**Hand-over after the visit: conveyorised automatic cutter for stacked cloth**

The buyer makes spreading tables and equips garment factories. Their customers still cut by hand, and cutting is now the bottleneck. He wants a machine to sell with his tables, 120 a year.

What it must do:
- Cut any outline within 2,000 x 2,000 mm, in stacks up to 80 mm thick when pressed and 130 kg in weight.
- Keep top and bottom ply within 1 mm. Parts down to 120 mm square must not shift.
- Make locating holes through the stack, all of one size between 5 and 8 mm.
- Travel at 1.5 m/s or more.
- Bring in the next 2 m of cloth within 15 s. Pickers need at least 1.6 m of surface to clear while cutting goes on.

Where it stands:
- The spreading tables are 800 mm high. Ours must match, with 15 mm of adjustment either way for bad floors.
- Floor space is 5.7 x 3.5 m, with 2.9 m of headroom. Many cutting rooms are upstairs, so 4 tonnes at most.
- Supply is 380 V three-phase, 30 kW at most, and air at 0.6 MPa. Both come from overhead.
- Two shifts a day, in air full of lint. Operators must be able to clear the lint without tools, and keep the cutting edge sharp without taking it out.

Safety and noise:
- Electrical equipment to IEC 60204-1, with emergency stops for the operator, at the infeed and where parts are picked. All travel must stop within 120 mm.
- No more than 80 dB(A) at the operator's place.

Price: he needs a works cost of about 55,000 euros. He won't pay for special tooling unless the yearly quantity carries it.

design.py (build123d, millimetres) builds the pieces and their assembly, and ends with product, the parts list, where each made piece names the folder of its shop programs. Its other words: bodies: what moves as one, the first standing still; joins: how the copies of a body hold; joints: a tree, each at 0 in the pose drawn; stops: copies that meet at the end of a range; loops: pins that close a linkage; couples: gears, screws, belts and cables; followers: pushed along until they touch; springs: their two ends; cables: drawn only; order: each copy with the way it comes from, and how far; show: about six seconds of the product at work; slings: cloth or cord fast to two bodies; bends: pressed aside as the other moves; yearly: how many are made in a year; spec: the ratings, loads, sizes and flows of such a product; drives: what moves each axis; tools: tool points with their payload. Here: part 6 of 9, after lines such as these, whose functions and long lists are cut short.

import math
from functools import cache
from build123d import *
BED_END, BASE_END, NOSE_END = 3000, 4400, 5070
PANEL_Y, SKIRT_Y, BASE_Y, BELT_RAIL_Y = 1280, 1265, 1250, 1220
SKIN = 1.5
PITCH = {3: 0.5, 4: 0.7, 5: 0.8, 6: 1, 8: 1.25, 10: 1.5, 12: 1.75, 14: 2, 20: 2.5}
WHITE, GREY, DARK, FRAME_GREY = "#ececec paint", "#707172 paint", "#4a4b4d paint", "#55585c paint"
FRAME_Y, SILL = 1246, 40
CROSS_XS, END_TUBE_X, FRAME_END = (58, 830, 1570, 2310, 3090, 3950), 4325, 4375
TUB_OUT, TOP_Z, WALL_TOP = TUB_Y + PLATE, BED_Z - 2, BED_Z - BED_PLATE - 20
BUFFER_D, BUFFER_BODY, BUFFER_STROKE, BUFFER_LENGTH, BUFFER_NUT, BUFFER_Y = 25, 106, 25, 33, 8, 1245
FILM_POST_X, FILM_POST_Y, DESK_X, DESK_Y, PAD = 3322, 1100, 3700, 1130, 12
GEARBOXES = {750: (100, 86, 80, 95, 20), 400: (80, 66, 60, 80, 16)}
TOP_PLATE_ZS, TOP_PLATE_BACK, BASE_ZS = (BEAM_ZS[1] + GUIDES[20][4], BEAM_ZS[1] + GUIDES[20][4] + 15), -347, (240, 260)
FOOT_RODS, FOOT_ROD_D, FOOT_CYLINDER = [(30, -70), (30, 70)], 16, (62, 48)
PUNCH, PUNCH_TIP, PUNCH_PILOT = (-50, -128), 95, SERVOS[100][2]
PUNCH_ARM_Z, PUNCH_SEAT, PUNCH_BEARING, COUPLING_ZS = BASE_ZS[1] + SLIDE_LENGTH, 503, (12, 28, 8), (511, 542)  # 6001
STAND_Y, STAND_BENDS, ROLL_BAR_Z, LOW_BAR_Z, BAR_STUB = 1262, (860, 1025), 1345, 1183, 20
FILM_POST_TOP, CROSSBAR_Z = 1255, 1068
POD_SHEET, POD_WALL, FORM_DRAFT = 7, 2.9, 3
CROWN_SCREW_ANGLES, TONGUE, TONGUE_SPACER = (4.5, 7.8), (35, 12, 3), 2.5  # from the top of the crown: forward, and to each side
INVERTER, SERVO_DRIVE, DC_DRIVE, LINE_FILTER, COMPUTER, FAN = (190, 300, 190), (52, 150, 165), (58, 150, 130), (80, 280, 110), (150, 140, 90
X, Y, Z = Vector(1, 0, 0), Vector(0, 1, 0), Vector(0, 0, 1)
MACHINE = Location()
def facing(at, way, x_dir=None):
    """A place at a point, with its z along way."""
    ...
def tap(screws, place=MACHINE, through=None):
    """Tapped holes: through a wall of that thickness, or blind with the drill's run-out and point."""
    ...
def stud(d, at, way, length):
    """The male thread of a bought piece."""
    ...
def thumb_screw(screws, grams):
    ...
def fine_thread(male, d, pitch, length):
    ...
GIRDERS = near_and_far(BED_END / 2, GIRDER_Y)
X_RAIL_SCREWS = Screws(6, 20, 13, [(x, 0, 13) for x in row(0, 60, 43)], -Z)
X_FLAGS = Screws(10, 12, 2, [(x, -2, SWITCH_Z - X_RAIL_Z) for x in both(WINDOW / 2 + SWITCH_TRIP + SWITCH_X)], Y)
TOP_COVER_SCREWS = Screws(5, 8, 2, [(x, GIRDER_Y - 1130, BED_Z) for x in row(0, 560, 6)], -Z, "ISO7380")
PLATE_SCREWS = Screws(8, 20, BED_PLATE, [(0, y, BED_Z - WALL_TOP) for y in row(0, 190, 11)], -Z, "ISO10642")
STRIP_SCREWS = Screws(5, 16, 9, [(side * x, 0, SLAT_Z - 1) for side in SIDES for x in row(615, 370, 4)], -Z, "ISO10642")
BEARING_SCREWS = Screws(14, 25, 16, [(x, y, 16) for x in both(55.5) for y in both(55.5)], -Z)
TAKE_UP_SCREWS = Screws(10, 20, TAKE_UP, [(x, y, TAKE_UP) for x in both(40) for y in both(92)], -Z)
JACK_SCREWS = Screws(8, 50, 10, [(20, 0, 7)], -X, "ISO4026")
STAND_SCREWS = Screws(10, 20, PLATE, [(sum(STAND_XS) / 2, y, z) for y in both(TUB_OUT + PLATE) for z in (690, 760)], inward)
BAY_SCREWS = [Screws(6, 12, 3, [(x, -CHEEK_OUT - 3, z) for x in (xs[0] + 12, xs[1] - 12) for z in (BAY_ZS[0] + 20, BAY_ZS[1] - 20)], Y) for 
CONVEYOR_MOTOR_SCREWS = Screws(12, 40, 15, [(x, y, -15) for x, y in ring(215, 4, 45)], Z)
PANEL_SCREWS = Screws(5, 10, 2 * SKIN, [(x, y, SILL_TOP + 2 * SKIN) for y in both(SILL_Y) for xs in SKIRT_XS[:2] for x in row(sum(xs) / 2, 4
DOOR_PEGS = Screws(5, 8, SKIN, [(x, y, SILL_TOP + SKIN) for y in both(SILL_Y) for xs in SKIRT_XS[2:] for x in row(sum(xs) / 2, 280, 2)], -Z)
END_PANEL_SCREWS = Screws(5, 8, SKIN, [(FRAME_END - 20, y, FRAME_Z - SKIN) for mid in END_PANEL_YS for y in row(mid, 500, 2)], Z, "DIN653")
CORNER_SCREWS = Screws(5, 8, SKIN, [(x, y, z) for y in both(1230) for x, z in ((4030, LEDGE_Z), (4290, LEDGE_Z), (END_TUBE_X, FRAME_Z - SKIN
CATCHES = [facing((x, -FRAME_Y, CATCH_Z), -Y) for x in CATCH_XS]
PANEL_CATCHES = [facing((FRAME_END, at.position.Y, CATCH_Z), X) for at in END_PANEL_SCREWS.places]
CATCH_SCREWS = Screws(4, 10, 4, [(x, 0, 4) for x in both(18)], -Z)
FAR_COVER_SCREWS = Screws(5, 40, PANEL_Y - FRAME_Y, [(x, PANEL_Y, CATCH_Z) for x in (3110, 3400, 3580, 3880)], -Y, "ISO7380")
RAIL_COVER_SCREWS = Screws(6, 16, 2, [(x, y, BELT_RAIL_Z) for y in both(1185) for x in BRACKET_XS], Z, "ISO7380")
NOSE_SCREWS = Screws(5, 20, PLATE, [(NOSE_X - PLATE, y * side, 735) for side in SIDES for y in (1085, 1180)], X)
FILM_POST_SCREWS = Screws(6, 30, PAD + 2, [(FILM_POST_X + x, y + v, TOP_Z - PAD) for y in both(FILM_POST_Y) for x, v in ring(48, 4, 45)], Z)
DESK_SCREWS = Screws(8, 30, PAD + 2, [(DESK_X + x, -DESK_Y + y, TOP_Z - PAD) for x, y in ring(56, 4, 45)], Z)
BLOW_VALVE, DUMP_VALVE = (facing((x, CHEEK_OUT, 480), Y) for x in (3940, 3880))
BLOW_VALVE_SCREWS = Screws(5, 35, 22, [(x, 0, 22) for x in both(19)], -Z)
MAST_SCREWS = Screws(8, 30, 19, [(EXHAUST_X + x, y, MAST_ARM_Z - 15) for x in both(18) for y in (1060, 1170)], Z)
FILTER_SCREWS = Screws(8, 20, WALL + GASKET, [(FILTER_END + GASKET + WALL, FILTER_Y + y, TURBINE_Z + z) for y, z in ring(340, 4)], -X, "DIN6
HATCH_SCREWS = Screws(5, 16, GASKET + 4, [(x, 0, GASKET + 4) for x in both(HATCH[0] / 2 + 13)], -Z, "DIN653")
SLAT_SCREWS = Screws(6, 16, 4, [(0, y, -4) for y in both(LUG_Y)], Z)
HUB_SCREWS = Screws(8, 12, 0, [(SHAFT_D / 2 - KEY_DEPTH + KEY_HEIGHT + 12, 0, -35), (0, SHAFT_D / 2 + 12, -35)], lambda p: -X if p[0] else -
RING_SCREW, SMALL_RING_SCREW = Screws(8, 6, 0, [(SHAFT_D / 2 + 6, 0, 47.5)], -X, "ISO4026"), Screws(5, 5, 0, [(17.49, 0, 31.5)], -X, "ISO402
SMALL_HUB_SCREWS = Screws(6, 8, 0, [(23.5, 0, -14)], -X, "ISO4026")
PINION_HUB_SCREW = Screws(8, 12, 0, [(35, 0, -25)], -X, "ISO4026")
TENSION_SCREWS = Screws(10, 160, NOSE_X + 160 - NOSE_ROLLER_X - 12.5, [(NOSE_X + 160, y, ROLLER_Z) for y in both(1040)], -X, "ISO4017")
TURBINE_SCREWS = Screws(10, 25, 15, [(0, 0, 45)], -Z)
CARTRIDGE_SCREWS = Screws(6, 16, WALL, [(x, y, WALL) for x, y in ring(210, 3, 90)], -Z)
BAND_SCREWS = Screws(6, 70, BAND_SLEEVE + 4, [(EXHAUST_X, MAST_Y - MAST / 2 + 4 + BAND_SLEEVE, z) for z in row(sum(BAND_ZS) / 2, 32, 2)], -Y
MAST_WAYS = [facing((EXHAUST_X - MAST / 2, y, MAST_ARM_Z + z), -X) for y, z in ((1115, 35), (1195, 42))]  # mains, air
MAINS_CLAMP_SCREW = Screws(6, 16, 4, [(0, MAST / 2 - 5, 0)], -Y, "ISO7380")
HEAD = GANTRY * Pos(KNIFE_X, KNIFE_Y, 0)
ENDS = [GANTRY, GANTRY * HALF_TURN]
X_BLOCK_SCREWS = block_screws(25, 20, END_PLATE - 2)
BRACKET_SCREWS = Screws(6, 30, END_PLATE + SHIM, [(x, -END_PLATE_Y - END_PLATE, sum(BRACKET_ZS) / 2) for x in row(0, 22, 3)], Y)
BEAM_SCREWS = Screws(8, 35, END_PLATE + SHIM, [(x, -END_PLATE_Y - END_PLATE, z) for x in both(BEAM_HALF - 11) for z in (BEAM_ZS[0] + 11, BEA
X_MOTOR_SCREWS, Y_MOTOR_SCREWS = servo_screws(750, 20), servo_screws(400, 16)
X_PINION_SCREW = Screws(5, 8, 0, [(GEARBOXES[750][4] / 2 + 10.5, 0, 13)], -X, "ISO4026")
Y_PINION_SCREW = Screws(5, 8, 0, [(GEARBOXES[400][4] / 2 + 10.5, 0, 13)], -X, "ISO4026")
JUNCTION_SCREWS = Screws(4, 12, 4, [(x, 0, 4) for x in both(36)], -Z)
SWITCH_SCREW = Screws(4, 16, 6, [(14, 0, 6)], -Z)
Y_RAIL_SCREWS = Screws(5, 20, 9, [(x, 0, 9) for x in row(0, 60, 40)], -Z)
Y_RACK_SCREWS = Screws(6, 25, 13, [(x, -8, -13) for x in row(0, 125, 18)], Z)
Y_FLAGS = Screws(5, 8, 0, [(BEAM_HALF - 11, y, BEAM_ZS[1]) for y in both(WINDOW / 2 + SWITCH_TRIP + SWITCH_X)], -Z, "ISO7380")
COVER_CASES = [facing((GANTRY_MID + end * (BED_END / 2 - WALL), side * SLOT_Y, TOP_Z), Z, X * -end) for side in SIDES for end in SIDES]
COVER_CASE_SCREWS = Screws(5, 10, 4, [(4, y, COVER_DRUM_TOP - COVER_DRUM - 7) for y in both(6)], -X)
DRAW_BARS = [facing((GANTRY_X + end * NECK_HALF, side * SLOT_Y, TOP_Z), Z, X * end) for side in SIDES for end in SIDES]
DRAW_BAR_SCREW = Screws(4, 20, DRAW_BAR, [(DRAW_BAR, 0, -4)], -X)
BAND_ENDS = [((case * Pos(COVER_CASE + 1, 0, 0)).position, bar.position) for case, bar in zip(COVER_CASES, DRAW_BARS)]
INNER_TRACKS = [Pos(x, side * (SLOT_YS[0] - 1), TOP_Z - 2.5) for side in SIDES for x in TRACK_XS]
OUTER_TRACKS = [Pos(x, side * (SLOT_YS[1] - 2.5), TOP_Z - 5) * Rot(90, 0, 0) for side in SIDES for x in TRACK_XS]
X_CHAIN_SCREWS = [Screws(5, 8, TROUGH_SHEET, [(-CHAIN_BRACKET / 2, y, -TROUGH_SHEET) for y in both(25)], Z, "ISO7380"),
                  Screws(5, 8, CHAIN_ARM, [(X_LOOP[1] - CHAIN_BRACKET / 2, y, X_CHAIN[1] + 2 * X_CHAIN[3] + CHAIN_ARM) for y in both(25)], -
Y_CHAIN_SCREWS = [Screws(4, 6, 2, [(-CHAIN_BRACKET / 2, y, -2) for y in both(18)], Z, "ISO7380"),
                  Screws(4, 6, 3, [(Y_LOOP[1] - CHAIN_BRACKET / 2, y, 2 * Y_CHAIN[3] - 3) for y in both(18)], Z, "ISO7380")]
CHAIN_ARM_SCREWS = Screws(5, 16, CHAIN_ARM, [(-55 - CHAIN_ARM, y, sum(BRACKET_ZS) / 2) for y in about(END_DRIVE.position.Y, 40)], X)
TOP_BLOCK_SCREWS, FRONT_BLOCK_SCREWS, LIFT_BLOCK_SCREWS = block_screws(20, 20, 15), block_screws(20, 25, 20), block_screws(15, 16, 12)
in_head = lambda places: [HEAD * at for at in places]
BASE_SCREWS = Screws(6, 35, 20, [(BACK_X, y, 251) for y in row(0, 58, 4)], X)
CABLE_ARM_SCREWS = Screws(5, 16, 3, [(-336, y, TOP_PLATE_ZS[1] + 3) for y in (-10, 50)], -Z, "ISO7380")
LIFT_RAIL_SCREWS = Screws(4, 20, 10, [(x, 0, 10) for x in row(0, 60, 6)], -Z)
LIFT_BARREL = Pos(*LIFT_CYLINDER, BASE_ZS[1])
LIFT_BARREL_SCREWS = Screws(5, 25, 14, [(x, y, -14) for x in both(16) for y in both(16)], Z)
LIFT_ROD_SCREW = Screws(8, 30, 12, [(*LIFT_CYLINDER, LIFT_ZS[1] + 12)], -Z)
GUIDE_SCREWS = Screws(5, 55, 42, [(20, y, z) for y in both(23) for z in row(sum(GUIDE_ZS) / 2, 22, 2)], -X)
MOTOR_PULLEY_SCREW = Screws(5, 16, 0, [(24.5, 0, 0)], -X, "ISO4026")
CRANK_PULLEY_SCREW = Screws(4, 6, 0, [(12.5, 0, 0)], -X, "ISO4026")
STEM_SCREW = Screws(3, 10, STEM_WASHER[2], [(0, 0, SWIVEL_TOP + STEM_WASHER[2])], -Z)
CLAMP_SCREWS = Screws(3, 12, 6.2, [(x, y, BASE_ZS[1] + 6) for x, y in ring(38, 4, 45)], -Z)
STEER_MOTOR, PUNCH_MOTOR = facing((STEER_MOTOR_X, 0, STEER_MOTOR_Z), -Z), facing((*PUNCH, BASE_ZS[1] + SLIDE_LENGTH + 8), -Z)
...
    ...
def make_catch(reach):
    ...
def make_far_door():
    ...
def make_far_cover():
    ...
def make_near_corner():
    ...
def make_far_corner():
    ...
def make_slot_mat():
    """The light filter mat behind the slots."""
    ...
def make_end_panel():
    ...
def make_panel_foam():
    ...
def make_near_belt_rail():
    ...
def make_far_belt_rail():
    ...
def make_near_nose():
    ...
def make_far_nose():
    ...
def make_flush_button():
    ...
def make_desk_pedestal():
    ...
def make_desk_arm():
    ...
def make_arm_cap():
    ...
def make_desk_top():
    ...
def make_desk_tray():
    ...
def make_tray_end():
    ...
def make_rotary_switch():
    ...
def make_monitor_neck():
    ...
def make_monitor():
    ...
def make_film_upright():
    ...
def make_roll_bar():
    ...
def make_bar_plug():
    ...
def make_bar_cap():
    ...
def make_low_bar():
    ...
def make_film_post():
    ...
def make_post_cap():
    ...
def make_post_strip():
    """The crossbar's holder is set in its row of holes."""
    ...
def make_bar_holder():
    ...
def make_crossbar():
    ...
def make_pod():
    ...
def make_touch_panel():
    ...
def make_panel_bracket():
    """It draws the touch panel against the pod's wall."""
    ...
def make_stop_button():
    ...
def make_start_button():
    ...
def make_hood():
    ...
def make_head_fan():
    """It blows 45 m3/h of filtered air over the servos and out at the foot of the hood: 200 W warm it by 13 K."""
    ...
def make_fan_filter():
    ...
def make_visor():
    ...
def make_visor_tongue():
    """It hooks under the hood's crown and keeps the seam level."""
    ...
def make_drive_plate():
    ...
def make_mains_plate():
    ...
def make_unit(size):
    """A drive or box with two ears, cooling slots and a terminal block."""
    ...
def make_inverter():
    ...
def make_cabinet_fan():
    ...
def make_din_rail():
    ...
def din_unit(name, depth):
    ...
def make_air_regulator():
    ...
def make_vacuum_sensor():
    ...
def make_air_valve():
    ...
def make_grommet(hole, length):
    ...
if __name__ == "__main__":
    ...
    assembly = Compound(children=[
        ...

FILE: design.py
        HEAD * make_abrasive_belt(),  # Abrasive belt-1
        HEAD * PUNCH_SLIDE * slide_body(tap, SLIDE_END_SCREWS),  # Punch cylinder-1
        HEAD * PUNCH_SLIDE * slide_table(PUNCH_ARM_SCREWS),  # Punch table-1
        *[at * SLIDE_END_SCREWS.part() for at in SLIDE_END_SCREWS.on(HEAD * PUNCH_SLIDE).places],  # Screw M5x25
        HEAD * make_punch_arm(),  # Punch arm-1
        *[at * PUNCH_ARM_SCREWS.part() for at in PUNCH_ARM_SCREWS.on(HEAD * PUNCH_SLIDE).places],  # Screw M5x16
        HEAD * PUNCH_MOTOR * Rot(0, 0, 90) * make_servo(100),  # Punch servo-1
        HEAD * PUNCH_MOTOR * make_servo_rotor(100),  # Punch rotor-1
        *[at * PUNCH_MOTOR_SCREWS.part() for at in PUNCH_MOTOR_SCREWS.on(HEAD * PUNCH_AXIS).places],  # Screw M4x25
        HEAD * PUNCH_AXIS * make_punch_housing(),  # Punch housing-1
        HEAD * Pos(*PUNCH, PUNCH_SEAT) * make_ring(17.2, *PUNCH_BEARING[1:]),  # Punch bearing-1
        HEAD * Pos(*PUNCH, PUNCH_SEAT) * make_ring(PUNCH_BEARING[0], 17.1, PUNCH_BEARING[2]),  # Punch bearing ring-1
        HEAD * PUNCH_AXIS * make_punch_cap(),  # Punch cap-1
        *[at * PUNCH_CAP_SCREWS.part() for at in PUNCH_CAP_SCREWS.on(HEAD * PUNCH_AXIS).places],  # Screw M3x10
        HEAD * PUNCH_AXIS * make_punch_coupling(),  # Punch coupling-1
        *[at * COUPLING_SCREWS.part() for at in COUPLING_SCREWS.on(HEAD * PUNCH_AXIS).places],  # Set screw M4x4
        HEAD * Pos(*PUNCH, 0) * make_punch_spindle(),  # Punch spindle-1
        *[at * SPINDLE_SCREWS.part() for at in SPINDLE_SCREWS.on(HEAD).places],  # Set screw M4x4
        HEAD * Pos(*PUNCH, BASE_ZS[1]) * make_punch_bush(),  # Punch bush-1
        HEAD * Pos(*PUNCH, PUNCH_TIP) * make_punch(),  # Punch-1
        *[at * make_side_panel() for at in SIDE_PANELS],  # Side panel
        *[at * make_long_skirt() for at in SIDE_PANELS],  # Long skirt
        *[at * make_left_skirt() for at in DOOR_SKIRTS[0]],  # Left skirt
        *[at * make_right_skirt() for at in DOOR_SKIRTS[1]],  # Right skirt
        *[at * PANEL_SCREWS.part() for at in PANEL_SCREWS.places],  # Screw M5x10
        *[at * DOOR_PEGS.part() for at in DOOR_PEGS.places],  # Screw M5x8
        *[at * make_top_cover() for at in TOP_COVERS],  # Top cover
        *[at * TOP_COVER_SCREWS.part() for at in TOP_COVER_SCREWS.on(GIRDERS).places],  # Button screw M5x8
        *[at * make_band_track() for at in INNER_TRACKS + OUTER_TRACKS],  # Band track
        *[at * make_cover_case() for at in COVER_CASES],  # Cover case
        *[at * COVER_CASE_SCREWS.part() for at in COVER_CASE_SCREWS.on(COVER_CASES).places],  # Screw M5x10
        *[facing(a, b - a, Z.cross(b - a)) * make_cover_band(round((b - a).length)) for a, b in BAND_ENDS[::2]],  # Infeed band
        *[facing(a, b - a, Z.cross(b - a)) * make_cover_band(round((b - a).length)) for a, b in BAND_ENDS[1::2]],  # Discharge band
        *[at * make_draw_bar() for at in DRAW_BARS],  # Draw bar
        *[at * DRAW_BAR_SCREW.part() for at in DRAW_BAR_SCREW.on(DRAW_BARS).places],  # Screw M4x20
        MACHINE * make_left_door(),  # Left door-1
        MACHINE * make_right_door(),  # Right door-1
        MACHINE * make_door_rim(),  # Door rim-1
        *[at * make_door_handle() for at in HANDLES],  # Door handle
        *[at * make_door_latch() for at in LATCHES],  # Door latch
        *[at * make_catch(PANEL_Y - SKIN - FRAME_Y) for at in CATCHES],  # Door catch
        *[at * CATCH_SCREWS.part() for at in CATCH_SCREWS.on(CATCHES).places],  # Screw M4x10
        MACHINE * make_far_door(),  # Far door-1
        MACHINE * make_far_cover(),  # Far cover-1
        *[at * make_ring(5.3, 12, PANEL_Y - SKIN - FRAME_Y) for at in [at * Pos(0, 0, FRAME_Y - PANEL_Y) for at in FAR_COVER_SCREWS.places]],  # Cover spacer
        *[at * FAR_COVER_SCREWS.part() for at in FAR_COVER_SCREWS.places],  # Far cover screw
        MACHINE * make_near_corner(),  # Near corner-1
        MACHINE * make_far_corner(),  # Far corner-1
        *[at * CORNER_SCREWS.part() for at in CORNER_SCREWS.places],  # Button screw M5x8
        *[at * make_slot_mat() for at in SLOT_MATS],  # Slot mat
        *[at * make_end_panel() for at in END_PANELS],  # End panel
        *[at * make_panel_foam() for at in END_PANELS],  # Panel foam
        *[at * END_PANEL_SCREWS.part() for at in END_PANEL_SCREWS.places],  # End panel screw
        *[at * make_catch(BASE_END - SKIN - FRAME_END) for at in PANEL_CATCHES],  # Panel catch
        *[at * CATCH_SCREWS.part() for at in CATCH_SCREWS.on(PANEL_CATCHES).places],  # Screw M4x10
        MACHINE * make_near_belt_rail(),  # Near belt rail-1
        MACHINE * make_far_belt_rail(),  # Far belt rail-1
        *[at * RAIL_COVER_SCREWS.part() for at in RAIL_COVER_SCREWS.places],  # Button screw M6x16
        MACHINE * make_near_nose(),  # Near nose-1
        MACHINE * make_far_nose(),  # Far nose-1
        *[at * make_ring(5, 7, 9.5) for at in [at * Pos(0, 0, -9.5) for at in NOSE_INSERTS]],  # Nose insert
        *[at * NOSE_SCREWS.part() for at in NOSE_SCREWS.places],  # Screw M5x20
        *[at * make_flush_button() for at in BUTTONS],  # Flush button
        *[at * make_panel_nut(19, 22) for at in BUTTON_NUTS],  # Button nut
        Pos(DESK_X, -DESK_Y, 0) * make_desk_pedestal(),  # Desk pedestal-1
        *[at * DESK_SCREWS.part() for at in DESK_SCREWS.places],  # Screw M8x30
        MACHINE * make_desk_arm(),  # Desk arm-1
        MACHINE * make_arm_cap(),  # Arm cap-1
        MACHINE * make_desk_top(),  # Desk top-1
        MACHINE * make_desk_tray(),  # Desk tray-1
        *[at * make_tray_end() for at in TRAY_ENDS],  # Tray end
        DESK_SWITCH * make_rotary_switch(),  # Desk switch-1
        MACHINE * make_monitor_neck(),  # Monitor neck-1
        MONITOR * make_monitor(),  # Monitor-1
        *[at * MONITOR_SCREWS.part() for at in MONITOR_SCREWS.on(MONITOR).places],  # Screw M4x12
        *[at * make_film_upright() for at in STANDS],  # Film upright
        *[at * STAND_SCREWS.part() for at in STAND_SCREWS.places],  # Screw M10x20
        Pos(STAND_X, 0, ROLL_BAR_Z) * make_roll_bar(),  # Roll bar-1
        *[at * make_bar_plug() for at in BAR_ENDS],  # Bar plug
        *[at * make_bar_cap() for at in BAR_ENDS],  # Bar cap
        *[at * BAR_SCREWS.part() for at in BAR_SCREWS.on(BAR_ENDS).places],  # Bar screw
        MACHINE * make_low_bar(),  # Low bar-1
        *[at * LOW_BAR_SCREWS.part() for at in LOW_BAR_SCREWS.places],  # Low bar screw
        *[at * make_film_post() for at in FILM_POSTS],  # Film post
        *[at * FILM_POST_SCREWS.part() for at in FILM_POST_SCREWS.places],  # Screw M6x30
        *[at * make_post_cap() for at in [at * Pos(0, 0, FILM_POST_TOP) for at in FILM_POSTS]],  # Post cap
        *[at * make_post_strip() for at in FILM_POSTS],  # Post strip
        *[at * STRIP_END_SCREWS.part() for at in STRIP_END_SCREWS.on(FILM_POSTS).places],  # Button screw M5x16
        *[at * make_bar_holder() for at in FILM_POSTS],  # Bar holder
        *[at * HOLDER_SCREWS.part() for at in HOLDER_SCREWS.on(FILM_POSTS).places],  # Screw M5x35
        Pos(FILM_POST_X - 46, 0, CROSSBAR_Z) * make_crossbar(),  # Crossbar-1
        *[at * CROSSBAR_SCREW.part() for at in CROSSBAR_SCREW.on(FILM_POSTS).places],  # Set screw M5x5
        *[at * make_pod() for at in ENDS],  # Pod
        *[at * POD_SCREWS.part() for at in POD_SCREWS.on(ENDS).places],  # Button screw M4x12
        *[at * make_touch_panel() for at in SCREENS],  # Touch panel
        *[at * make_panel_bracket() for at in SCREENS],  # Panel bracket
        *[at * SCREEN_SCREWS.part() for at in SCREEN_SCREWS.on(SCREENS).places],  # Screw M4x10
        *[at * make_stop_button() for at in POD_STOPS],  # Stop button
        *[at * make_start_button() for at in START_BUTTONS],  # Start button
        *[at * make_panel_nut(22, 27) for at in [at * Pos(0, 0, -POD_WALL) for at in POD_STOPS + START_BUTTONS]],  # Panel nut M22
        HEAD * make_hood(),  # Hood-1
        HEAD * make_visor(),  # Visor-1
        *[at * HOOD_SCREWS.part() for at in HOOD_SCREWS.on(HEAD).places],  # Button screw M4x12
        *[at * make_visor_tongue() for at in in_head(CROWN_SEATS)],  # Visor tongue
        *[at * Pos(0, 0, -CROWN_SCREW.grip) * make_ring(5.3, 10, TONGUE_SPACER - 0.03) for at in in_head(CROWN_SEATS)],  # Tongue spacer
        *[at * CROWN_SCREW.part() for at in CROWN_SCREW.on(in_head(CROWN_SEATS)).places],  # Screw M5x10
        HEAD * HOOD_VENT * make_head_fan(),  # Head fan-1
        HEAD * HOOD_VENT * make_fan_filter(),  # Fan filter-1
        *[at * HEAD_FAN_SCREWS.part() for at in HEAD_FAN_SCREWS.on(HEAD * HOOD_VENT).places],  # Screw M4x20
        MACHINE * make_drive_plate(),  # Drive plate-1
        MACHINE * make_mains_plate(),  # Mains plate-1
        *[at * BAY_SCREWS[0].part() for at in BAY_SCREWS[0].places],  # Screw M6x12
        *[at * BAY_SCREWS[1].part() for at in BAY_SCREWS[1].places],  # Screw M6x12
        *[at * EARTH_SCREW.part() for at in EARTH_SCREW.places],  # Earth screw
        INVERTER_AT * make_inverter(),  # Inverter-1
        *[at * make_unit(SERVO_DRIVE) for at in SERVO_DRIVES],  # Servo drive
        *[at * make_unit(DC_DRIVE) for at in DC_DRIVES],  # DC drive
        FILTER_AT * make_unit(LINE_FILTER),  # Line filter-1
        COMPUTER_AT * make_unit(COMPUTER),  # Computer-1
        *[at * UNIT_SCREWS.part() for at in UNIT_SCREWS.places],  # Screw M5x8
        FAN_AT * make_cabinet_fan(),  # Cabinet fan-1
        *[at * FAN_SCREWS.part() for at in FAN_SCREWS.on(FAN_AT).places],  # Fan screw
        DIN_RAIL * make_din_rail(),  # DIN rail-1
        *[at * DIN_SCREWS.part() for at in DIN_SCREWS.on(DIN_RAIL).places],  # Button screw M5x8
        DIN_PLACES["Breaker"] * din_unit("Breaker", 75),  # Breaker-1
        DIN_PLACES["Contactor"] * din_unit("Contactor", 120),  # Contactor-1
        DIN_PLACES["Drive breaker"] * din_unit("Drive breaker", 75),  # Drive breaker-1
        DIN_PLACES["Drive contactor"] * din_unit("Drive contactor", 95),  # Drive contactor-1
        DIN_PLACES["Power supply"] * din_unit("Power supply", 125),  # Power supply-1
        DIN_PLACES["Safety relay"] * din_unit("Safety relay", 115),  # Safety relay-1
        DIN_PLACES["Controller"] * din_unit("Controller", 100),  # Controller-1
        DIN_PLACES["Terminals"] * din_unit("Terminals", 50),  # Terminals-1
        *[at * make_stop_button() for at in FRAME_STOPS],  # Stop button
        ISOLATOR * make_rotary_switch(),  # Isolator-1
        REGULATOR * make_air_regulator(),  # Air regulator-1
        *[at * make_panel_nut(22, 27) for at in PANEL_NUTS],  # Panel nut M22
        VACUUM_SENSOR * make_vacuum_sensor(),  # Vacuum sensor-1
        BLOW_VALVE * make_air_valve(),  # Blow valve-1
        DUMP_VALVE * make_air_valve(),  # Dump valve-1
        *[at * BLOW_VALVE_SCREWS.part() for at in BLOW_VALVE_SCREWS.on([BLOW_VALVE, DUMP_VALVE]).places],  # Screw M5x35
        *[at * make_grommet(14, 4) for at in GROMMETS],  # Grommet
        MAST_WAYS[0] * make_grommet(48, 4),  # Mains grommet-1
        facing((DESK_X, -DESK_Y, TOP_Z - PAD), -Z) * make_grommet(30, 20),  # Desk grommet-1
    ])

# Bill of materials.
PIECES = {
    "Cross tube": {"folder": "cross_tube", "material": "mild steel S235", "finish": FRAME_GREY},
    "End tube": {"folder": "end_tube", "material": "mild steel S235", "finish": FRAME_GREY},
    "Foot pad": {"folder": "foot_pad", "material": "mild steel S235", "finish": FRAME_GREY},
    "Levelling foot": {"bought": "levelling foot M20 x 160, base 100", "finish": "zinc steel", "grams": 1300, "threads": stud(20, (0, 0, 50), Z, 140)},
    "Foot nut": {"bought": "ISO4035 M20"},
    "Side plate": {"folder": "side_plate", "material": "mild steel S235", "finish": FRAME_GREY},
    "Tub floor": {"folder": "tub_floor", "material": "mild steel S235", "finish": FRAME_GREY},
    "Infeed wall": {"folder": "infeed_wall", "material": "mild steel S235", "finish": DARK},
    "Discharge wall": {"folder": "discharge_wall", "material": "mild steel S235", "finish": FRAME_GREY},
    "Wall bar": {"folder": "wall_bar", "material": "mild steel S235", "finish": DARK},
    "Bearer": {"folder": "bearer", "material": "mild steel S235", "finish": FRAME_GREY},
    "Runner": {"folder": "runner", "material": "mild steel S235", "finish": FRAME_GREY},
    "Chain track": {"folder": "chain_track", "material": "mild steel S235", "finish": FRAME_GREY},
    "Cleaner trough": {"folder": "cleaner_trough", "material": "mild steel S235", "finish": FRAME_GREY},
    "Blow pipe": {"folder": "blow_pipe", "material": "mild steel S235", "finish": FRAME_GREY},
    "Girder": {"folder": "girder", "material": "mild steel S235", "finish": FRAME_GREY},
    "Rail seat": {"folder": "rail_seat", "material": "mild steel S235", "finish": FRAME_GREY},
    "Rack seat": {"folder": "rack_seat", "material": "mild steel S235", "finish": FRAME_GREY},
    "Stop block": {"folder": "stop_block", "material": "mild steel S235", "finish": FRAME_GREY},
    "Jack lug": {"folder": "jack_lug", "material": "mild steel S235", "finish": FRAME_GREY},
    "Sill": {"folder": "sill", "material": "mild steel S235", "finish": FRAME_GREY},

    "Upright": {"folder": "upright", "material": "mild steel S235", "finish": FRAME_GREY},
    "Near top bar": {"folder": "near_top_bar", "material": "mild steel S235", "finish": GREY},
    "Far top bar": {"folder": "far_top_bar", "material": "mild steel S235", "finish": GREY},
    "End bar": {"folder": "end_bar", "material": "mild steel S235", "finish": FRAME_GREY},
    "Panel post": {"folder": "panel_post", "material": "mild steel S235", "finish": FRAME_GREY},
    "Bulkhead": {"folder": "bulkhead", "material": "mild steel S235", "finish": DARK},
    "End cap": {"folder": "end_cap", "material": "mild steel S235", "finish": WHITE},
    "Near cheek": {"folder": "near_cheek", "material": "mild steel S235", "finish": GREY},
    "Far cheek": {"folder": "far_cheek", "material": "mild steel S235", "finish": GREY},
    "Deck bearer": {"folder": "deck_bearer", "material": "mild steel S235", "finish": FRAME_GREY},
    "Deck": {"folder": "deck", "material": "mild steel S235", "finish": FRAME_GREY},
    "Rail bracket": {"folder": "rail_bracket", "material": "mild steel S235", "finish": FRAME_GREY},
    "Nose bracket": {"folder": "nose_bracket", "material": "mild steel S235", "finish": FRAME_GREY},
    "Post pad": {"folder": "post_pad", "material": "mild steel S235", "finish": FRAME_GREY},
    "Desk pad": {"folder": "desk_pad", "material": "mild steel S235", "finish": FRAME_GREY},
    "Mast shelf": {"folder": "mast_shelf", "material": "mild steel S235", "finish": FRAME_GREY},
    "Turbine bed": {"folder": "turbine_bed", "material": "mild steel S235", "finish": FRAME_GREY},
    "Filter case": {"folder": "filter_case", "material": "mild steel S235", "finish": FRAME_GREY},
    "Filter roof": {"folder": "filter_roof", "material": "mild steel S235", "finish": FRAME_GREY},
    "Filter flange": {"folder": "filter_flange", "material": "mild steel S235", "finish": FRAME_GREY},
    "Wear strip": {"folder": "wear_strip", "material": "HDPE", "finish": "white plastic"},
    "Strip screw": {"bought": STRIP_SCREWS.standard},
    "Slat": {"folder": "slat", "material": "aluminium 6063-T6", "finish": "aluminium"},
    "Bristle row": {"bought": "row of 21 snap-on nylon bristle blocks 100 x 100, bristles 41", "finish": "#17181a plastic", "material": "PA6", "grams": 3300, "flexible": True},
    "Screw M6x16": {"bought": SLAT_SCREWS.standard},
    "Conveyor chain": {"bought": "conveyor chain M40, pitch 100, 60 links with lugs and outboard rollers", "finish": "blackened steel", "grams": 19000},
    "Conveyor sprocket": {"bought": "sprocket, 8 teeth, pitch 100, bore 50 with keyway", "finish": "blackened steel", "grams": 6500, "threads": hub_threads(HUB_SCREWS)},
    "Drive shaft": {"folder": "drive_shaft", "material": "steel C45", "finish": "steel"},
    "Idler shaft": {"folder": "idler_shaft", "material": "steel C45", "finish": "steel"},
    "Shaft key": {"bought": "parallel key DIN 6885 A 14 x 9 x 56", "finish": "steel", "grams": 52},
    "Drive key": {"bought": "parallel key DIN 6885 A 14 x 9 x 100", "finish": "steel", "grams": 96},
    "Set screw M8x12": {"bought": HUB_SCREWS.standard},
    "Drive bearing": {"bought": "flange bearing UCF 210 at the drive shaft", "finish": "#2f5f8f paint", "grams": 1900},
    "Idler bearing": {"bought": "flange bearing UCF 210 at the idler shaft", "finish": "#2f5f8f paint", "grams": 1900},
    "Drive bearing ring": {"bought": "flange bearing UCF 210 at the drive shaft", "finish": "steel", "grams": 450, "threads": hub_threads(RING_SCREW)},
    "Idler bearing ring": {"bought": "flange bearing UCF 210 at the idler shaft", "finish": "steel", "grams": 450, "threads": hub_threads(RING_SCREW)},
    "Shaft ring screw": {"bought": RING_SCREW.standard},
    "Shaft seal": {"bought": "lip seal 50 x 68 x 8", "finish": "black rubber", "material": "rubber NBR", "grams": 20},
    "Screw M14x25": {"bought": BEARING_SCREWS.standard},
    "Take-up plate": {"folder": "take_up_plate", "material": "mild steel S235", "finish": "zinc steel"},
    "Screw M10x20": {"bought": TAKE_UP_SCREWS.standard},
    "Jack screw": {"bought": JACK_SCREWS.standard},
    "Big sprocket": {"bought": "sprocket 16B, 30 teeth, bore 50 with keyway, hub 100 long", "finish": "blackened steel", "grams": 7900, "threads": hub_threads(HUB_SCREWS)},
    "Conveyor pinion": {"bought": "sprocket 16B, 15 teeth, bore 40 with keyway", "finish": "blackened steel", "grams": 2000, "threads": hub_threads(PINION_HUB_SCREW)},
    "Drive chain": {"bought": "roller chain 16B-1", "finish": "blackened steel", "grams": 4000},
    "Conveyor gearmotor": {"bought": "DC gear motor 180 V 1500 W, 75:1, with encoder", "finish": "#2f5f8f paint", "grams": 58000},
    "Conveyor motor shaft": {"bought": "DC gear motor 180 V 1500 W, 75:1, with encoder", "finish": "steel", "grams": 2300},
    "Conveyor motor screw": {"bought": CONVEYOR_MOTOR_SCREWS.standard},
    "Conveyor motor nut": {"bought": "flange nut DIN 6923 M12, class 10", "finish": "zinc steel", "grams": 20, "threads": fine_thread(False, 12, PITCH[12], 12)},
    "Edge seal": {"folder": "edge_seal", "material": "rubber EPDM", "finish": "black rubber"},
    "Entry plate": {"folder": "entry_plate", "material": "stainless steel 304", "finish": "stainless steel"},
    "Comb": {"folder": "comb", "material": "mild steel S235", "finish": "#222325 paint"},
    "Plate screw": {"bought": PLATE_SCREWS.standard},
    "Roller tube": {"folder": "roller_tube", "material": "mild steel S235", "finish": "steel"},
    "Roller journal": {"folder": "roller_journal", "material": "mild steel S235", "finish": "steel"},
    "Roller key": {"bought": "parallel key DIN 6885 A 8 x 7 x 28", "finish": "steel", "grams": 11},
    "Roller cap": {"folder": "roller_cap", "material": "mild steel S235", "finish": "steel"},
    "Nose bearing": {"bought": "BEARING 6005"},
    "Nose bearing ring": {"bought": "BEARING 6005"},
    "Nose spacer": {"folder": "nose_spacer", "material": "mild steel S235", "finish": "steel"},
    "Nose axle": {"folder": "nose_axle", "material": "steel C45", "finish": "steel"},
    "Tension screw": {"bought": TENSION_SCREWS.standard},
    "Roller bearing": {"bought": "flange bearing UCFL 205", "finish": "#2f5f8f paint", "grams": 450},
    "Roller bearing ring": {"bought": "flange bearing UCFL 205", "finish": "steel", "grams": 110, "threads": hub_threads(SMALL_RING_SCREW)},
    "Set screw M5x5": {"bought": SMALL_RING_SCREW.standard},
    "Belt sprocket": {"bought": "sprocket 08B, 16 teeth, bore 25 with keyway", "finish": "blackened steel", "grams": 400, "threads": hub_threads(SMALL_HUB_SCREWS)},
    "Belt sprocket screw": {"bought": "ISO4026 M6x8"},
    "Belt chain": {"bought": "roller chain 08B-1", "finish": "blackened steel", "grams": 700},
    "Belt gearmotor": {"bought": "DC gear motor 180 V 750 W, 40:1, with encoder", "finish": "#2f5f8f paint", "grams": 24000},
    "Belt motor shaft": {"bought": "DC gear motor 180 V 750 W, 40:1, with encoder", "finish": "steel", "grams": 560},
    "Unloading belt": {"bought": "PVC conveyor belt 2000 x 3, open, with spiral lacing, pin and two guide strips", "finish": "#d9dadb plastic", "material": "rubber", "grams": 27000},
    "Filter lid": {"folder": "filter_lid", "material": "mild steel S235", "finish": FRAME_GREY},
    "Filter spigot": {"folder": "filter_spigot", "material": "mild steel S235", "finish": FRAME_GREY},
    "Suction pipe": {"folder": "suction_pipe", "material": "mild steel S235", "finish": FRAME_GREY},
    "Lid gasket": {"folder": "lid_gasket", "material": "rubber EPDM", "finish": "black rubber"},
    "Hatch": {"folder": "hatch", "material": "mild steel S235", "finish": FRAME_GREY},
    "Hatch gasket": {"folder": "hatch_gasket", "material": "rubber EPDM", "finish": "black rubber"},
    "Hatch screw": thumb_screw(HATCH_SCREWS, 12),
    "Filter cartridge": {"bought": "pleated filter cartridge 250 x 1164, 12 m2, flow from inside", "finish": "#e6dfc8 plastic", "grams": 5500, "threads": CARTRIDGE_SCREWS.threads()},
    "Filter screw": thumb_screw(FILTER_SCREWS, 47),
    "Suction hose": {"bought": "suction hose 159 x 300", "finish": "black rubber", "material": "rubber", "grams": 1400},
    "Suction hose clip": {"bought": "worm-drive hose clip 160 to 180", "finish": "stainless steel", "grams": 60},
    "Turbine mount": {"bought": "rubber mount 50 x 30, M10 stud and socket", "finish": "black rubber", "grams": 150, "threads": stud(10, (0, 0, 0), -Z, 10) + TURBINE_SCREWS.threads()},
    "Turbine": {"bought": "high-speed vacuum turbine with 175 Hz motor, 380 V 18.5 kW, 10500 rpm, 20 kPa", "finish": "#2f5f8f paint", "grams": 170000},
    "Impeller": {"bought": "high-speed vacuum turbine with 175 Hz motor, 380 V 18.5 kW, 10500 rpm, 20 kPa", "finish": "aluminium", "grams": 8000},
    "Turbine screw": {"bought": TURBINE_SCREWS.standard},
    "Exhaust hose": {"bought": "exhaust hose 108 x 110", "finish": "black rubber", "material": "rubber", "grams": 500},
    "Exhaust hose clip": {"bought": "worm-drive hose clip 110 to 130", "finish": "stainless steel", "grams": 45},
    "Exhaust pipe": {"folder": "exhaust_pipe", "material": "mild steel S235", "finish": WHITE},
    "Exhaust riser": {"folder": "exhaust_riser", "material": "mild steel S235", "finish": GREY},
    "Silencer disc": {"folder": "silencer_disc", "material": "mild steel S235", "finish": WHITE},
    "Silencer shell": {"folder": "silencer_shell", "material": "steel DC01", "finish": WHITE},
    "Silencer core": {"bought": "perforated steel tube 108 x 1.5, 932 long", "finish": "zinc steel", "material": "mild steel S235", "grams": 2400},
    "Silencer wool": {"bought": "mineral wool pipe section 110 x 60", "finish": "#c9bd86 felt", "material": "mineral wool", "grams": 3000},
    "Silencer stack": {"folder": "silencer_stack", "material": "mild steel S235", "finish": WHITE},
    "Silencer band": {"folder": "silencer_band", "material": "mild steel S235", "finish": "#e0281e paint"},
    "Mast": {"folder": "mast", "material": "mild steel S235", "finish": WHITE},
    "Mast foot": {"folder": "mast_foot", "material": "mild steel S235", "finish": WHITE},
    "Mast pad": {"folder": "mast_pad", "material": "mild steel S235", "finish": WHITE},
    "Screw M8x30": {"bought": MAST_SCREWS.standard},
    "Band screw": {"bought": BAND_SCREWS.standard},
    "Band sleeve": {"bought": "spacer sleeve 6.4 x 12 x 60.5", "finish": "zinc steel", "grams": 38},
    "Mains clamp": {"bought": "cable cleat 22 with M6 socket", "finish": "black plastic", "grams": 20, "threads": MAINS_CLAMP_SCREW.threads(through=14)},
    "Button screw M6x16": {"bought": MAINS_CLAMP_SCREW.standard},
    "Mast pole": {"folder": "mast_pole", "material": "mild steel S235", "finish": WHITE},
    "Mast arm": {"folder": "mast_arm", "material": "mild steel S235", "finish": WHITE},
    "Mast brace": {"folder": "mast_brace", "material": "mild steel S235", "finish": GREY},
    "X rail": {"bought": "linear guide HG25, rail 2560 with two blocks", "finish": "steel", "grams": 8200},
    "Screw M6x20": {"bought": X_RAIL_SCREWS.standard},
    "Rail dowel": {"bought": "ISO2338 8x14"},
    "X block": {"bought": "linear guide HG25, rail 2560 with two blocks", "finish": "steel", "grams": 510, "threads": block_threads(X_BLOCK_SCREWS)},
    "X rack": {"bought": "rack module 2, 20 x 20 x 2280", "finish": "blackened steel", "grams": 6300},
    "X flag": {"bought": X_FLAGS.standard},
    "X flag washer": {"bought": "ISO7089 M10"},
    "X buffer": {"bought": "hydraulic shock absorber M25 x 1.5, stroke 25, 136 J", "finish": "blackened steel", "grams": 290, "threads": fine_thread(True, BUFFER_D, 1.5, -BUFFER_BODY)},
    "Buffer nut": {"bought": "lock nut M25 x 1.5", "finish": "blackened steel", "grams": 22, "threads": fine_thread(False, BUFFER_D, 1.5, BUFFER_NUT)},
    "End plate": {"folder": "end_plate", "material": "aluminium 6061-T6", "finish": "#e4e4e4 paint"},
    "Drive bracket": {"folder": "drive_bracket", "material": "aluminium 6061-T6", "finish": "aluminium"},
    "Bracket shim": {"folder": "bracket_shim", "material": "stainless steel 304", "finish": "stainless steel"},
    "Beam shim": {"folder": "beam_shim", "material": "stainless steel 304", "finish": "stainless steel"},
    "Screw M6x30": {"bought": BRACKET_SCREWS.standard},
    "X gearbox": {"bought": "planetary gearbox 80, 5:1", "finish": "aluminium", "grams": 1700, "threads": X_MOTOR_SCREWS.on(Pos(0, 0, -GEARBOXES[750][3])).threads()},
    "X gearbox output": {"bought": "planetary gearbox 80, 5:1", "finish": "steel", "grams": 290},
    "X gearbox input": {"bought": "planetary gearbox 80, 5:1", "finish": "steel", "grams": 250},
    "X pinion": {"bought": "pinion module 2, 27 teeth, bore 20", "finish": "steel", "grams": 380, "threads": hub_threads(X_PINION_SCREW)},
    "Set screw M5x8": {"bought": "ISO4026 M5x8"},
    "X servo": {"bought": "AC servo motor 220 V 750 W, 2.4 N m, 17-bit encoder", "finish": "black paint", "grams": 2100},
    "X servo rotor": {"bought": "AC servo motor 220 V 750 W, 2.4 N m, 17-bit encoder", "finish": "steel", "grams": 800},
    "X switch": {"bought": "proximity switch 24 V PNP, 5 mm", "finish": "#e8862a plastic", "grams": 30},
    "Screw M4x16": {"bought": SWITCH_SCREW.standard},
    "Junction box": {"bought": "junction box 24 V with eight keyed M8 sockets", "finish": "black plastic", "grams": 90},
    "Screw M4x12": {"bought": JUNCTION_SCREWS.standard},
    "Beam": {"folder": "beam", "material": "aluminium 6063-T6", "finish": "#9a9c9f anodised aluminium"},
    "Beam screw": {"bought": BEAM_SCREWS.standard},
    "Dowel 6x30": {"bought": "ISO2338 6x30"},
    "Y rail": {"bought": "linear guide HG20, rail 2400 with two blocks", "finish": "steel", "grams": 5300},
    "Screw M5x20": {"bought": Y_RAIL_SCREWS.standard},
    "Y rack": {"bought": "rack module 2, 20 x 20 x 2200", "finish": "blackened steel", "grams": 6100},
    "Screw M6x25": {"bought": Y_RACK_SCREWS.standard},
    "Button screw M5x8": {"bought": Y_FLAGS.standard},
    "Y buffer": {"bought": "hydraulic shock absorber M25 x 1.5, stroke 25, 136 J", "finish": "blackened steel", "grams": 290, "threads": fine_thread(True, BUFFER_D, 1.5, -BUFFER_BODY)},
    "Cable tray": {"folder": "cable_tray", "material": "aluminium 5052-H32", "finish": "aluminium"},
    "Y chain": {"bought": "energy chain, inside 52 x 20, radius 63, 1300 long, with end brackets", "finish": "black plastic", "grams": 25, "threads": Y_CHAIN_SCREWS[0].threads(through=4)},
    "Button screw M4x6": {"bought": Y_CHAIN_SCREWS[0].standard},
    "Chain trough": {"folder": "chain_trough", "material": "mild steel S235", "finish": FRAME_GREY},
    "X chain": {"bought": "energy chain, inside 80 x 25, radius 75, 1400 long, with end brackets", "finish": "black plastic", "grams": 40, "threads": X_CHAIN_SCREWS[0].threads(through=4)},
    "Chain arm": {"folder": "chain_arm", "material": "mild steel S235", "finish": "zinc steel"},
    "Screw M5x16": {"bought": CHAIN_ARM_SCREWS.standard},
    "Top block": {"bought": "linear guide HG20, rail 2400 with two blocks", "finish": "steel", "grams": 300, "threads": block_threads(TOP_BLOCK_SCREWS)},
    "Front block": {"bought": "linear guide HG20, rail 2400 with two blocks", "finish": "steel", "grams": 300, "threads": block_threads(FRONT_BLOCK_SCREWS)},
    "Screw M5x25": {"bought": FRONT_BLOCK_SCREWS.standard},
    "Top plate": {"folder": "top_plate", "material": "aluminium 6061-T6", "finish": "black anodised aluminium"},
    "Back plate": {"folder": "back_plate", "material": "aluminium 6061-T6", "finish": "aluminium"},
    "Base plate": {"folder": "base_plate", "material": "aluminium 6061-T6", "finish": "aluminium"},
    "Base screw": {"bought": BASE_SCREWS.standard},
    "Y gearbox": {"bought": "planetary gearbox 60, 5:1", "finish": "aluminium", "grams": 850, "threads": Y_MOTOR_SCREWS.on(Pos(0, 0, -GEARBOXES[400][3])).threads()},
    "Y gearbox output": {"bought": "planetary gearbox 60, 5:1", "finish": "steel", "grams": 230},
    "Y gearbox input": {"bought": "planetary gearbox 60, 5:1", "finish": "steel", "grams": 120},
    "Y pinion": {"bought": "pinion module 2, 27 teeth, bore 16", "finish": "steel", "grams": 410, "threads": hub_threads(Y_PINION_SCREW)},
    "Y servo": {"bought": "AC servo motor 220 V 400 W, 1.3 N m, 17-bit encoder", "finish": "black paint", "grams": 1000},
    "Y servo rotor": {"bought": "AC servo motor 220 V 400 W, 1.3 N m, 17-bit encoder", "finish": "steel", "grams": 350},
    "Head switch": {"bought": "proximity switch 24 V PNP, 5 mm", "finish": "black plastic", "grams": 30},
    "Cable arm": {"folder": "cable_arm", "material": "aluminium 5052-H32", "finish": "aluminium"},
    "Button screw M5x16": {"bought": CABLE_ARM_SCREWS.standard},
    "Hood bar": {"folder": "hood_bar", "material": "aluminium 6061-T6", "finish": "aluminium"},
    "Screw M5x35": {"bought": HOOD_BAR_SCREWS.standard},
    "Board post": {"bought": "hexagon spacer M3 x 10, stud and socket", "finish": "brass", "grams": 2, "threads": stud(3, (0, 0, -10), -Z, 6) + BOARD_SCREWS.threads(through=6)},
    "Head board": {"folder": "head_board", "material": "FR4", "finish": "green"},
    "Board screw": {"bought": BOARD_SCREWS.standard},
    "Valve bank": {"bought": "bank of five 5/2 solenoid valves 24 V 2.5 W, M5 ports, with pilot check valve", "finish": "#b9bcc0 plastic", "grams": 720},
    "Screw M4x25": {"bought": VALVE_SCREWS.standard},
    "Lift rail": {"bought": "linear guide HG15, rail 340 with two blocks", "finish": "steel", "grams": 490},
    "Screw M4x20": {"bought": LIFT_RAIL_SCREWS.standard},
    "Lift block": {"bought": "linear guide HG15, rail 340 with two blocks", "finish": "steel", "grams": 180, "threads": block_threads(LIFT_BLOCK_SCREWS)},
    "Lift cylinder": {"bought": "three-position air cylinder 32 x 150, middle stop at 117, with two reed switches", "finish": "aluminium", "grams": 700, "threads": LIFT_BARREL_SCREWS.threads()},
    "Lift piston": {"bought": "three-position air cylinder 32 x 150, middle stop at 117, with two reed switches", "finish": "chrome", "grams": 235, "threads": LIFT_ROD_SCREW.threads(LIFT_BARREL)},
    "Lift plate": {"folder": "lift_plate", "material": "aluminium 6061-T6", "finish": "aluminium"},
    "Lift arm": {"folder": "lift_arm", "material": "aluminium 6061-T6", "finish": "aluminium"},
    "Lift buffer": {"bought": "hydraulic buffer M10 x 1, stroke 7", "finish": "blackened steel", "grams": 30, "threads": [{"male": True, "d": 10, "pitch": 1, "from": [0, 0, 0], "to": [0, 0, 36]}]},
    "Knife servo": {"bought": "AC servo motor 220 V 1500 W, 4.8 N m, 17-bit encoder", "finish": "black paint", "grams": 3000},
    "Knife servo rotor": {"bought": "AC servo motor 220 V 1500 W, 4.8 N m, 17-bit encoder", "finish": "steel", "grams": 1100},
    "Motor pulley": {"bought": "timing pulley 5M, 40 teeth, bore 19", "finish": "aluminium", "grams": 140, "threads": hub_threads(MOTOR_PULLEY_SCREW)},
    "Crank pulley": {"bought": "timing pulley 5M, 20 teeth, bore 15", "finish": "steel", "grams": 95, "threads": hub_threads(CRANK_PULLEY_SCREW)},
    "Motor pulley screw": {"bought": MOTOR_PULLEY_SCREW.standard},
    "Set screw M4x6": {"bought": CRANK_PULLEY_SCREW.standard},
    "Knife belt": {"bought": "timing belt 350-5M-15", "finish": "black rubber", "material": "rubber", "grams": 22},
    "Crank housing": {"folder": "crank_housing", "material": "aluminium 6061-T6", "finish": "aluminium"},
    "Housing dowel": {"bought": "ISO2338 5x20"},
    "Slider dowel": {"bought": "ISO2338 5x50"},
    "Crank bearing": {"bought": "BEARING 6002"},
    "Crank bearing ring": {"bought": "BEARING 6002"},
    "Crank spacer": {"folder": "crank_spacer", "material": "mild steel S235", "finish": "steel"},
    "Bearing spacer": {"folder": "bearing_spacer", "material": "aluminium 6061-T6", "finish": "aluminium"},
    "Crank": {"folder": "crank", "material": "alloy steel 42CrMo4", "finish": "steel"},
    "Crank pin": {"folder": "crank_pin", "material": "case-hardening steel 16MnCr5", "finish": "steel"},
    "Connecting rod": {"folder": "connecting_rod", "material": "aluminium 7075-T6", "finish": "aluminium"},
    "Needle bearing": {"bought": "needle bearing HK 1010", "finish": "steel", "grams": 4},
    "Wrist bush": {"bought": "oil-filled sintered bronze bush 6 x 8 x 10", "finish": "bronze", "material": "sintered bronze", "grams": 1.5},
    "Wrist pin": {"folder": "wrist_pin", "material": "case-hardening steel 16MnCr5", "finish": "steel"},
    "Slider": {"folder": "slider", "material": "aluminium 7075-T6", "finish": "#5b5d58 anodised aluminium"},
    "Slider guide": {"folder": "slider_guide", "material": "aluminium 6061-T6", "finish": "aluminium"},
    "Slider bush": {"bought": "oil-filled sintered bronze bush 20 x 26 x 40 with flange", "finish": "bronze", "material": "sintered bronze", "grams": 65},
    "Guide screw": {"bought": GUIDE_SCREWS.standard},
    "Swivel housing": {"folder": "swivel_housing", "material": "aluminium 7075-T6", "finish": "aluminium"},
    "Swivel pin": {"bought": "ISO2338 4x20"},
    "Swivel bearing": {"bought": "angular contact ball bearing 706 AC, matched for light preload", "finish": "steel", "grams": 4},
    "Swivel bearing ring": {"bought": "angular contact ball bearing 706 AC, matched for light preload", "finish": "steel", "grams": 2},
    "Swivel spacer": {"bought": "ground spacer ring 6 x 9 x 3", "finish": "steel", "grams": 0.8},
    "Blade holder": {"folder": "blade_holder", "material": "aluminium 7075-T6", "finish": "aluminium"},
    "Stem washer": {"bought": "large washer ISO 7093 M3, 3.2 x 9 x 0.8", "finish": "zinc steel", "grams": 0.35},
    "Screw M3x10": {"bought": STEM_SCREW.standard},
    "Blade": {"bought": "cutter blade 305 x 8.5 x 2.4, M2 high-speed steel, 63 HRC", "finish": "steel", "grams": 37},
    "Steering bearing": {"bought": "crossed roller bearing RB 5013 UU, 50 x 80 x 13, preloaded", "finish": "steel", "grams": 170},
    "Steering bearing ring": {"bought": "crossed roller bearing RB 5013 UU, 50 x 80 x 13, preloaded", "finish": "steel", "grams": 90},
    "Home switch": {"bought": "proximity switch M8 x 1, 24 V PNP, 1.5 mm", "finish": "nickel", "grams": 12, "threads": fine_thread(True, 8, 1, 40)},
    "Retainer": {"folder": "retainer", "material": "mild steel S235", "finish": "zinc steel"},
    "Steering sleeve": {"folder": "steering_sleeve", "material": "steel C45", "finish": "steel"},
    "Clamp ring": {"folder": "clamp_ring", "material": "aluminium 6061-T6", "finish": "aluminium"},
    "Screw M3x12": {"bought": CLAMP_SCREWS.standard},
    "Slip ring": {"bought": "through-bore slip ring, bore 29, four ways", "finish": "black plastic", "grams": 70},
    "Slip ring rotor": {"bought": "through-bore slip ring, bore 29, four ways", "finish": "brass", "grams": 40},
    "Steering servo": {"bought": "AC servo motor 220 V 100 W, 0.32 N m, 17-bit encoder", "finish": "black paint", "grams": 380},
    "Steering rotor": {"bought": "AC servo motor 220 V 100 W, 0.32 N m, 17-bit encoder", "finish": "steel", "grams": 110},
    "Steering pinion": {"folder": "steering_pinion", "material": "steel C45", "finish": "steel"},
    "Steering pinion screw": {"bought": STEER_PINION_SCREW.standard},
    "Blade guide": {"folder": "blade_guide", "material": "alloy steel 42CrMo4", "finish": "steel"},
    "Guide roller": {"bought": "carbide track roller 10 x 4 on a stud M3", "finish": "steel", "grams": 4, "threads": stud(3, (0, 0, 0), -Z, 7)},
    "Strain gauge": {"bought": "strain gauge bridge 350 ohm, potted", "finish": "#c98a2b plastic", "grams": 2},
    "Guide dowel": {"bought": "ISO2338 5x16"},
    "Eye bush": {"bought": "oil-filled sintered bronze bush 8 x 10 x 20", "finish": "bronze", "material": "sintered bronze", "grams": 4},
    "Guide carrier": {"folder": "guide_carrier", "material": "aluminium 7075-T6", "finish": "aluminium"},
    "Steering rod": {"folder": "steering_rod", "material": "hardened shaft steel", "finish": "chrome"},
    "Side roller": {"bought": "carbide guide roller 10 x 4.6 with needle bearing, bore 3", "finish": "steel", "grams": 2.7},
    "Side roller pin": {"bought": "hardened dowel pin ISO 8734 3 x 20", "finish": "steel", "grams": 1.1},
    "Back roller": {"bought": "carbide guide roller 13 x 4.6 with needle bearing, bore 4", "finish": "steel", "grams": 4.5},
    "Back roller pin": {"bought": "hardened dowel pin ISO 8734 4 x 24", "finish": "steel", "grams": 2.4},
    "Foot bearing": {"bought": "ball bearing 6810-2RS", "finish": "steel", "grams": 32},
    "Foot bearing ring": {"bought": "ball bearing 6810-2RS", "finish": "steel", "grams": 20},
    "Foot bowl": {"folder": "foot_bowl", "material": "stainless steel 304", "finish": "polished stainless steel"},
    "Foot yoke": {"folder": "foot_yoke", "material": "stainless steel 304", "finish": "stainless steel"},
    "Foot rod": {"folder": "foot_rod", "material": "hardened shaft steel", "finish": "chrome"},
    "Foot bush": {"bought": "linear ball bush LMH 16 LUU with oval flange", "finish": "steel", "grams": 200},
    "Foot spring": {"folder": "foot_spring", "material": "spring steel", "finish": "steel"},
    "Foot cylinder": {"bought": "round air cylinder 20 x 95, nose M20 x 1.5, with reed switch", "finish": "stainless steel", "grams": 170, "threads": [{"male": True, "d": 20, "pitch": 1.5, "from": [0, 0, BASE_ZS[1]], "to": [0, 0, BASE_ZS[0]]}]},
    "Foot piston": {"bought": "round air cylinder 20 x 95, nose M20 x 1.5, with reed switch", "finish": "chrome", "grams": 160, "threads": FOOT_ROD_SCREWS.threads(Pos(*FOOT_CYLINDER, 0))[2:]},
    "Sharpener cylinder": {"bought": "guided air cylinder 25 x 100, side mounted, with reed switch", "finish": "aluminium", "grams": 700},
    "Sharpener table": {"bought": "guided air cylinder 25 x 100, side mounted, with reed switch", "finish": "chrome", "grams": 450, "threads": SHARPENER_ARM_SCREWS.threads(through=11)},
    "Screw M5x40": {"bought": SLIDE_SIDE_SCREWS.standard},
    "Sharpener arm": {"folder": "sharpener_arm", "material": "stainless steel 304", "finish": "stainless steel"},
    "Sharpener bracket": {"folder": "sharpener_bracket", "material": "aluminium 6061-T6", "finish": "aluminium"},
    "Pivot bush": {"bought": "oil-filled sintered bronze bush 8 x 12 x 20", "finish": "bronze", "material": "sintered bronze", "grams": 8},
    "Pivot screw": {"bought": "shoulder screw ISO 7379 8 x 20, M6", "finish": "blackened steel", "grams": 15, "threads": stud(6, (0, 0, 0), -Z, 11)},
    "Thin nut M6": {"bought": "ISO4035 M6"},
    "Sharpener spring": {"folder": "sharpener_spring", "material": "spring steel", "finish": "steel"},
    "Infeed screw": {"bought": PRESS_SCREW.standard},
    "Sharpener motor": {"bought": "flat brushless motor 24 V 40 W, 45 mm, 6000 rpm, with built-in driver", "finish": "steel", "grams": 130, "threads": GRINDER_SCREWS.threads()},
    "Sharpener rotor": {"bought": "flat brushless motor 24 V 40 W, 45 mm, 6000 rpm, with built-in driver", "finish": "steel", "grams": 55},
    "Sharpener pulley": {"folder": "sharpener_pulley", "material": "aluminium 6061-T6", "finish": "aluminium"},
    "Contact wheel": {"folder": "contact_wheel", "material": "aluminium 6061-T6", "finish": "aluminium"},
    "Wheel tyre": {"bought": "soft rubber sleeve 17.5 x 24 x 64, 30 Shore A", "finish": "black rubber", "material": "rubber", "grams": 14},
    "Wheel bearing": {"bought": "BEARING 686"},
    "Wheel bearing ring": {"bought": "BEARING 686"},
    "Wheel spacer": {"bought": "spacer sleeve 6 x 8 x 54", "finish": "steel", "grams": 9},
    "Wheel collar": {"bought": "shim ring 6 x 8 x 1", "finish": "steel", "grams": 0.2},
    "Wheel screw": {"bought": WHEEL_SCREW.standard},
    "Abrasive belt": {"bought": "abrasive belt 60 x 226, grit 150", "finish": "#8a3b26 fabric", "material": "fabric", "grams": 12},
    "Punch cylinder": {"bought": "guided air cylinder 25 x 100, end mounted, with reed switch", "finish": "aluminium", "grams": 700, "threads": SLIDE_END_SCREWS.threads()},
    "Punch table": {"bought": "guided air cylinder 25 x 100, end mounted, with reed switch", "finish": "chrome", "grams": 450, "threads": PUNCH_ARM_SCREWS.threads(through=11)},
    "Punch arm": {"folder": "punch_arm", "material": "aluminium 6061-T6", "finish": "aluminium"},
    "Punch servo": {"bought": "AC servo motor 220 V 100 W, 0.32 N m, incremental encoder", "finish": "black paint", "grams": 380},
    "Punch rotor": {"bought": "AC servo motor 220 V 100 W, 0.32 N m, incremental encoder", "finish": "steel", "grams": 110},
    "Punch housing": {"folder": "punch_housing", "material": "aluminium 6061-T6", "finish": "aluminium"},
    "Punch bearing": {"bought": "BEARING 6001"},
    "Punch bearing ring": {"bought": "BEARING 6001"},
    "Punch cap": {"folder": "punch_cap", "material": "stainless steel 304", "finish": "stainless steel"},
    "Punch coupling": {"bought": "flexible beam coupling 21 x 31, bores 8 and 12", "finish": "aluminium", "grams": 20, "threads": hub_threads(COUPLING_SCREWS)},
    "Set screw M4x4": {"bought": COUPLING_SCREWS.standard},
    "Punch spindle": {"folder": "punch_spindle", "material": "hardened shaft steel", "finish": "chrome"},
    "Punch bush": {"bought": "oil-filled sintered bronze bush 16 x 22 x 36 with flange", "finish": "bronze", "material": "sintered bronze", "grams": 50},
    "Punch": {"bought": "hollow punch 8 x 130 with side ejection, high-speed steel", "finish": "steel", "grams": 25},
    "Side panel": {"folder": "side_panel", "material": "steel DC01", "finish": WHITE},
    "Long skirt": {"folder": "long_skirt", "material": "steel DC01", "finish": WHITE},
    "Left skirt": {"folder": "left_skirt", "material": "steel DC01", "finish": WHITE},
    "Right skirt": {"folder": "right_skirt", "material": "steel DC01", "finish": WHITE},
    "Screw M5x10": {"bought": PANEL_SCREWS.standard},
    "Screw M5x8": {"bought": DOOR_PEGS.standard},
    "Top cover": {"folder": "top_cover", "material": "steel DC01", "finish": "#d2d3d4 paint"},
    "Band track": {"folder": "band_track", "material": "PVC", "finish": "#707172 plastic"},
    "Cover case": {"bought": "case with sprung drum for a roll-up cover 27 wide, 25 N", "finish": "#707172 plastic", "grams": 250},
    "Infeed band": {"bought": "band 27 x 1 x 2600 of coated polyester belting for a roll-up cover", "finish": "#707172 fabric", "material": "fabric", "grams": 45},
    "Discharge band": {"bought": "band 27 x 1 x 2600 of coated polyester belting for a roll-up cover", "finish": "#707172 fabric", "material": "fabric", "grams": 40},
    "Draw bar": {"bought": "draw bar for a roll-up cover 27 wide", "finish": "aluminium", "grams": 4},
    "Left door": {"folder": "left_door", "material": "steel DC01", "finish": WHITE},
    "Right door": {"folder": "right_door", "material": "steel DC01", "finish": WHITE},
    "Door rim": {"folder": "door_rim", "material": "steel DC01", "finish": WHITE},
    "Door handle": {"bought": "recessed pull handle 70 x 34, clip-in", "finish": "black plastic", "grams": 20},
    "Door latch": {"bought": "flush lock and lift handle 84 x 30, clip-in", "finish": "chrome", "grams": 70},
    "Door catch": {"bought": "magnet catch, ferrite magnet 25 N", "finish": "black plastic", "material": "magnet", "grams": 40},
    "Screw M4x10": {"bought": CATCH_SCREWS.standard},
    "Far door": {"folder": "far_door", "material": "steel DC01", "finish": WHITE},
    "Far cover": {"folder": "far_cover", "material": "steel DC01", "finish": WHITE},
    "Cover spacer": {"bought": "spacer sleeve 5.3 x 12 x 32.5", "finish": "zinc steel", "grams": 22},
    "Far cover screw": {"bought": FAR_COVER_SCREWS.standard},
    "Near corner": {"folder": "near_corner", "material": "steel DC01", "finish": GREY},
    "Far corner": {"folder": "far_corner", "material": "steel DC01", "finish": GREY},
    "Slot mat": {"folder": "slot_mat", "material": "felt", "finish": "#d0d1d2 felt"},
    "End panel": {"folder": "end_panel", "material": "steel DC01", "finish": DARK},
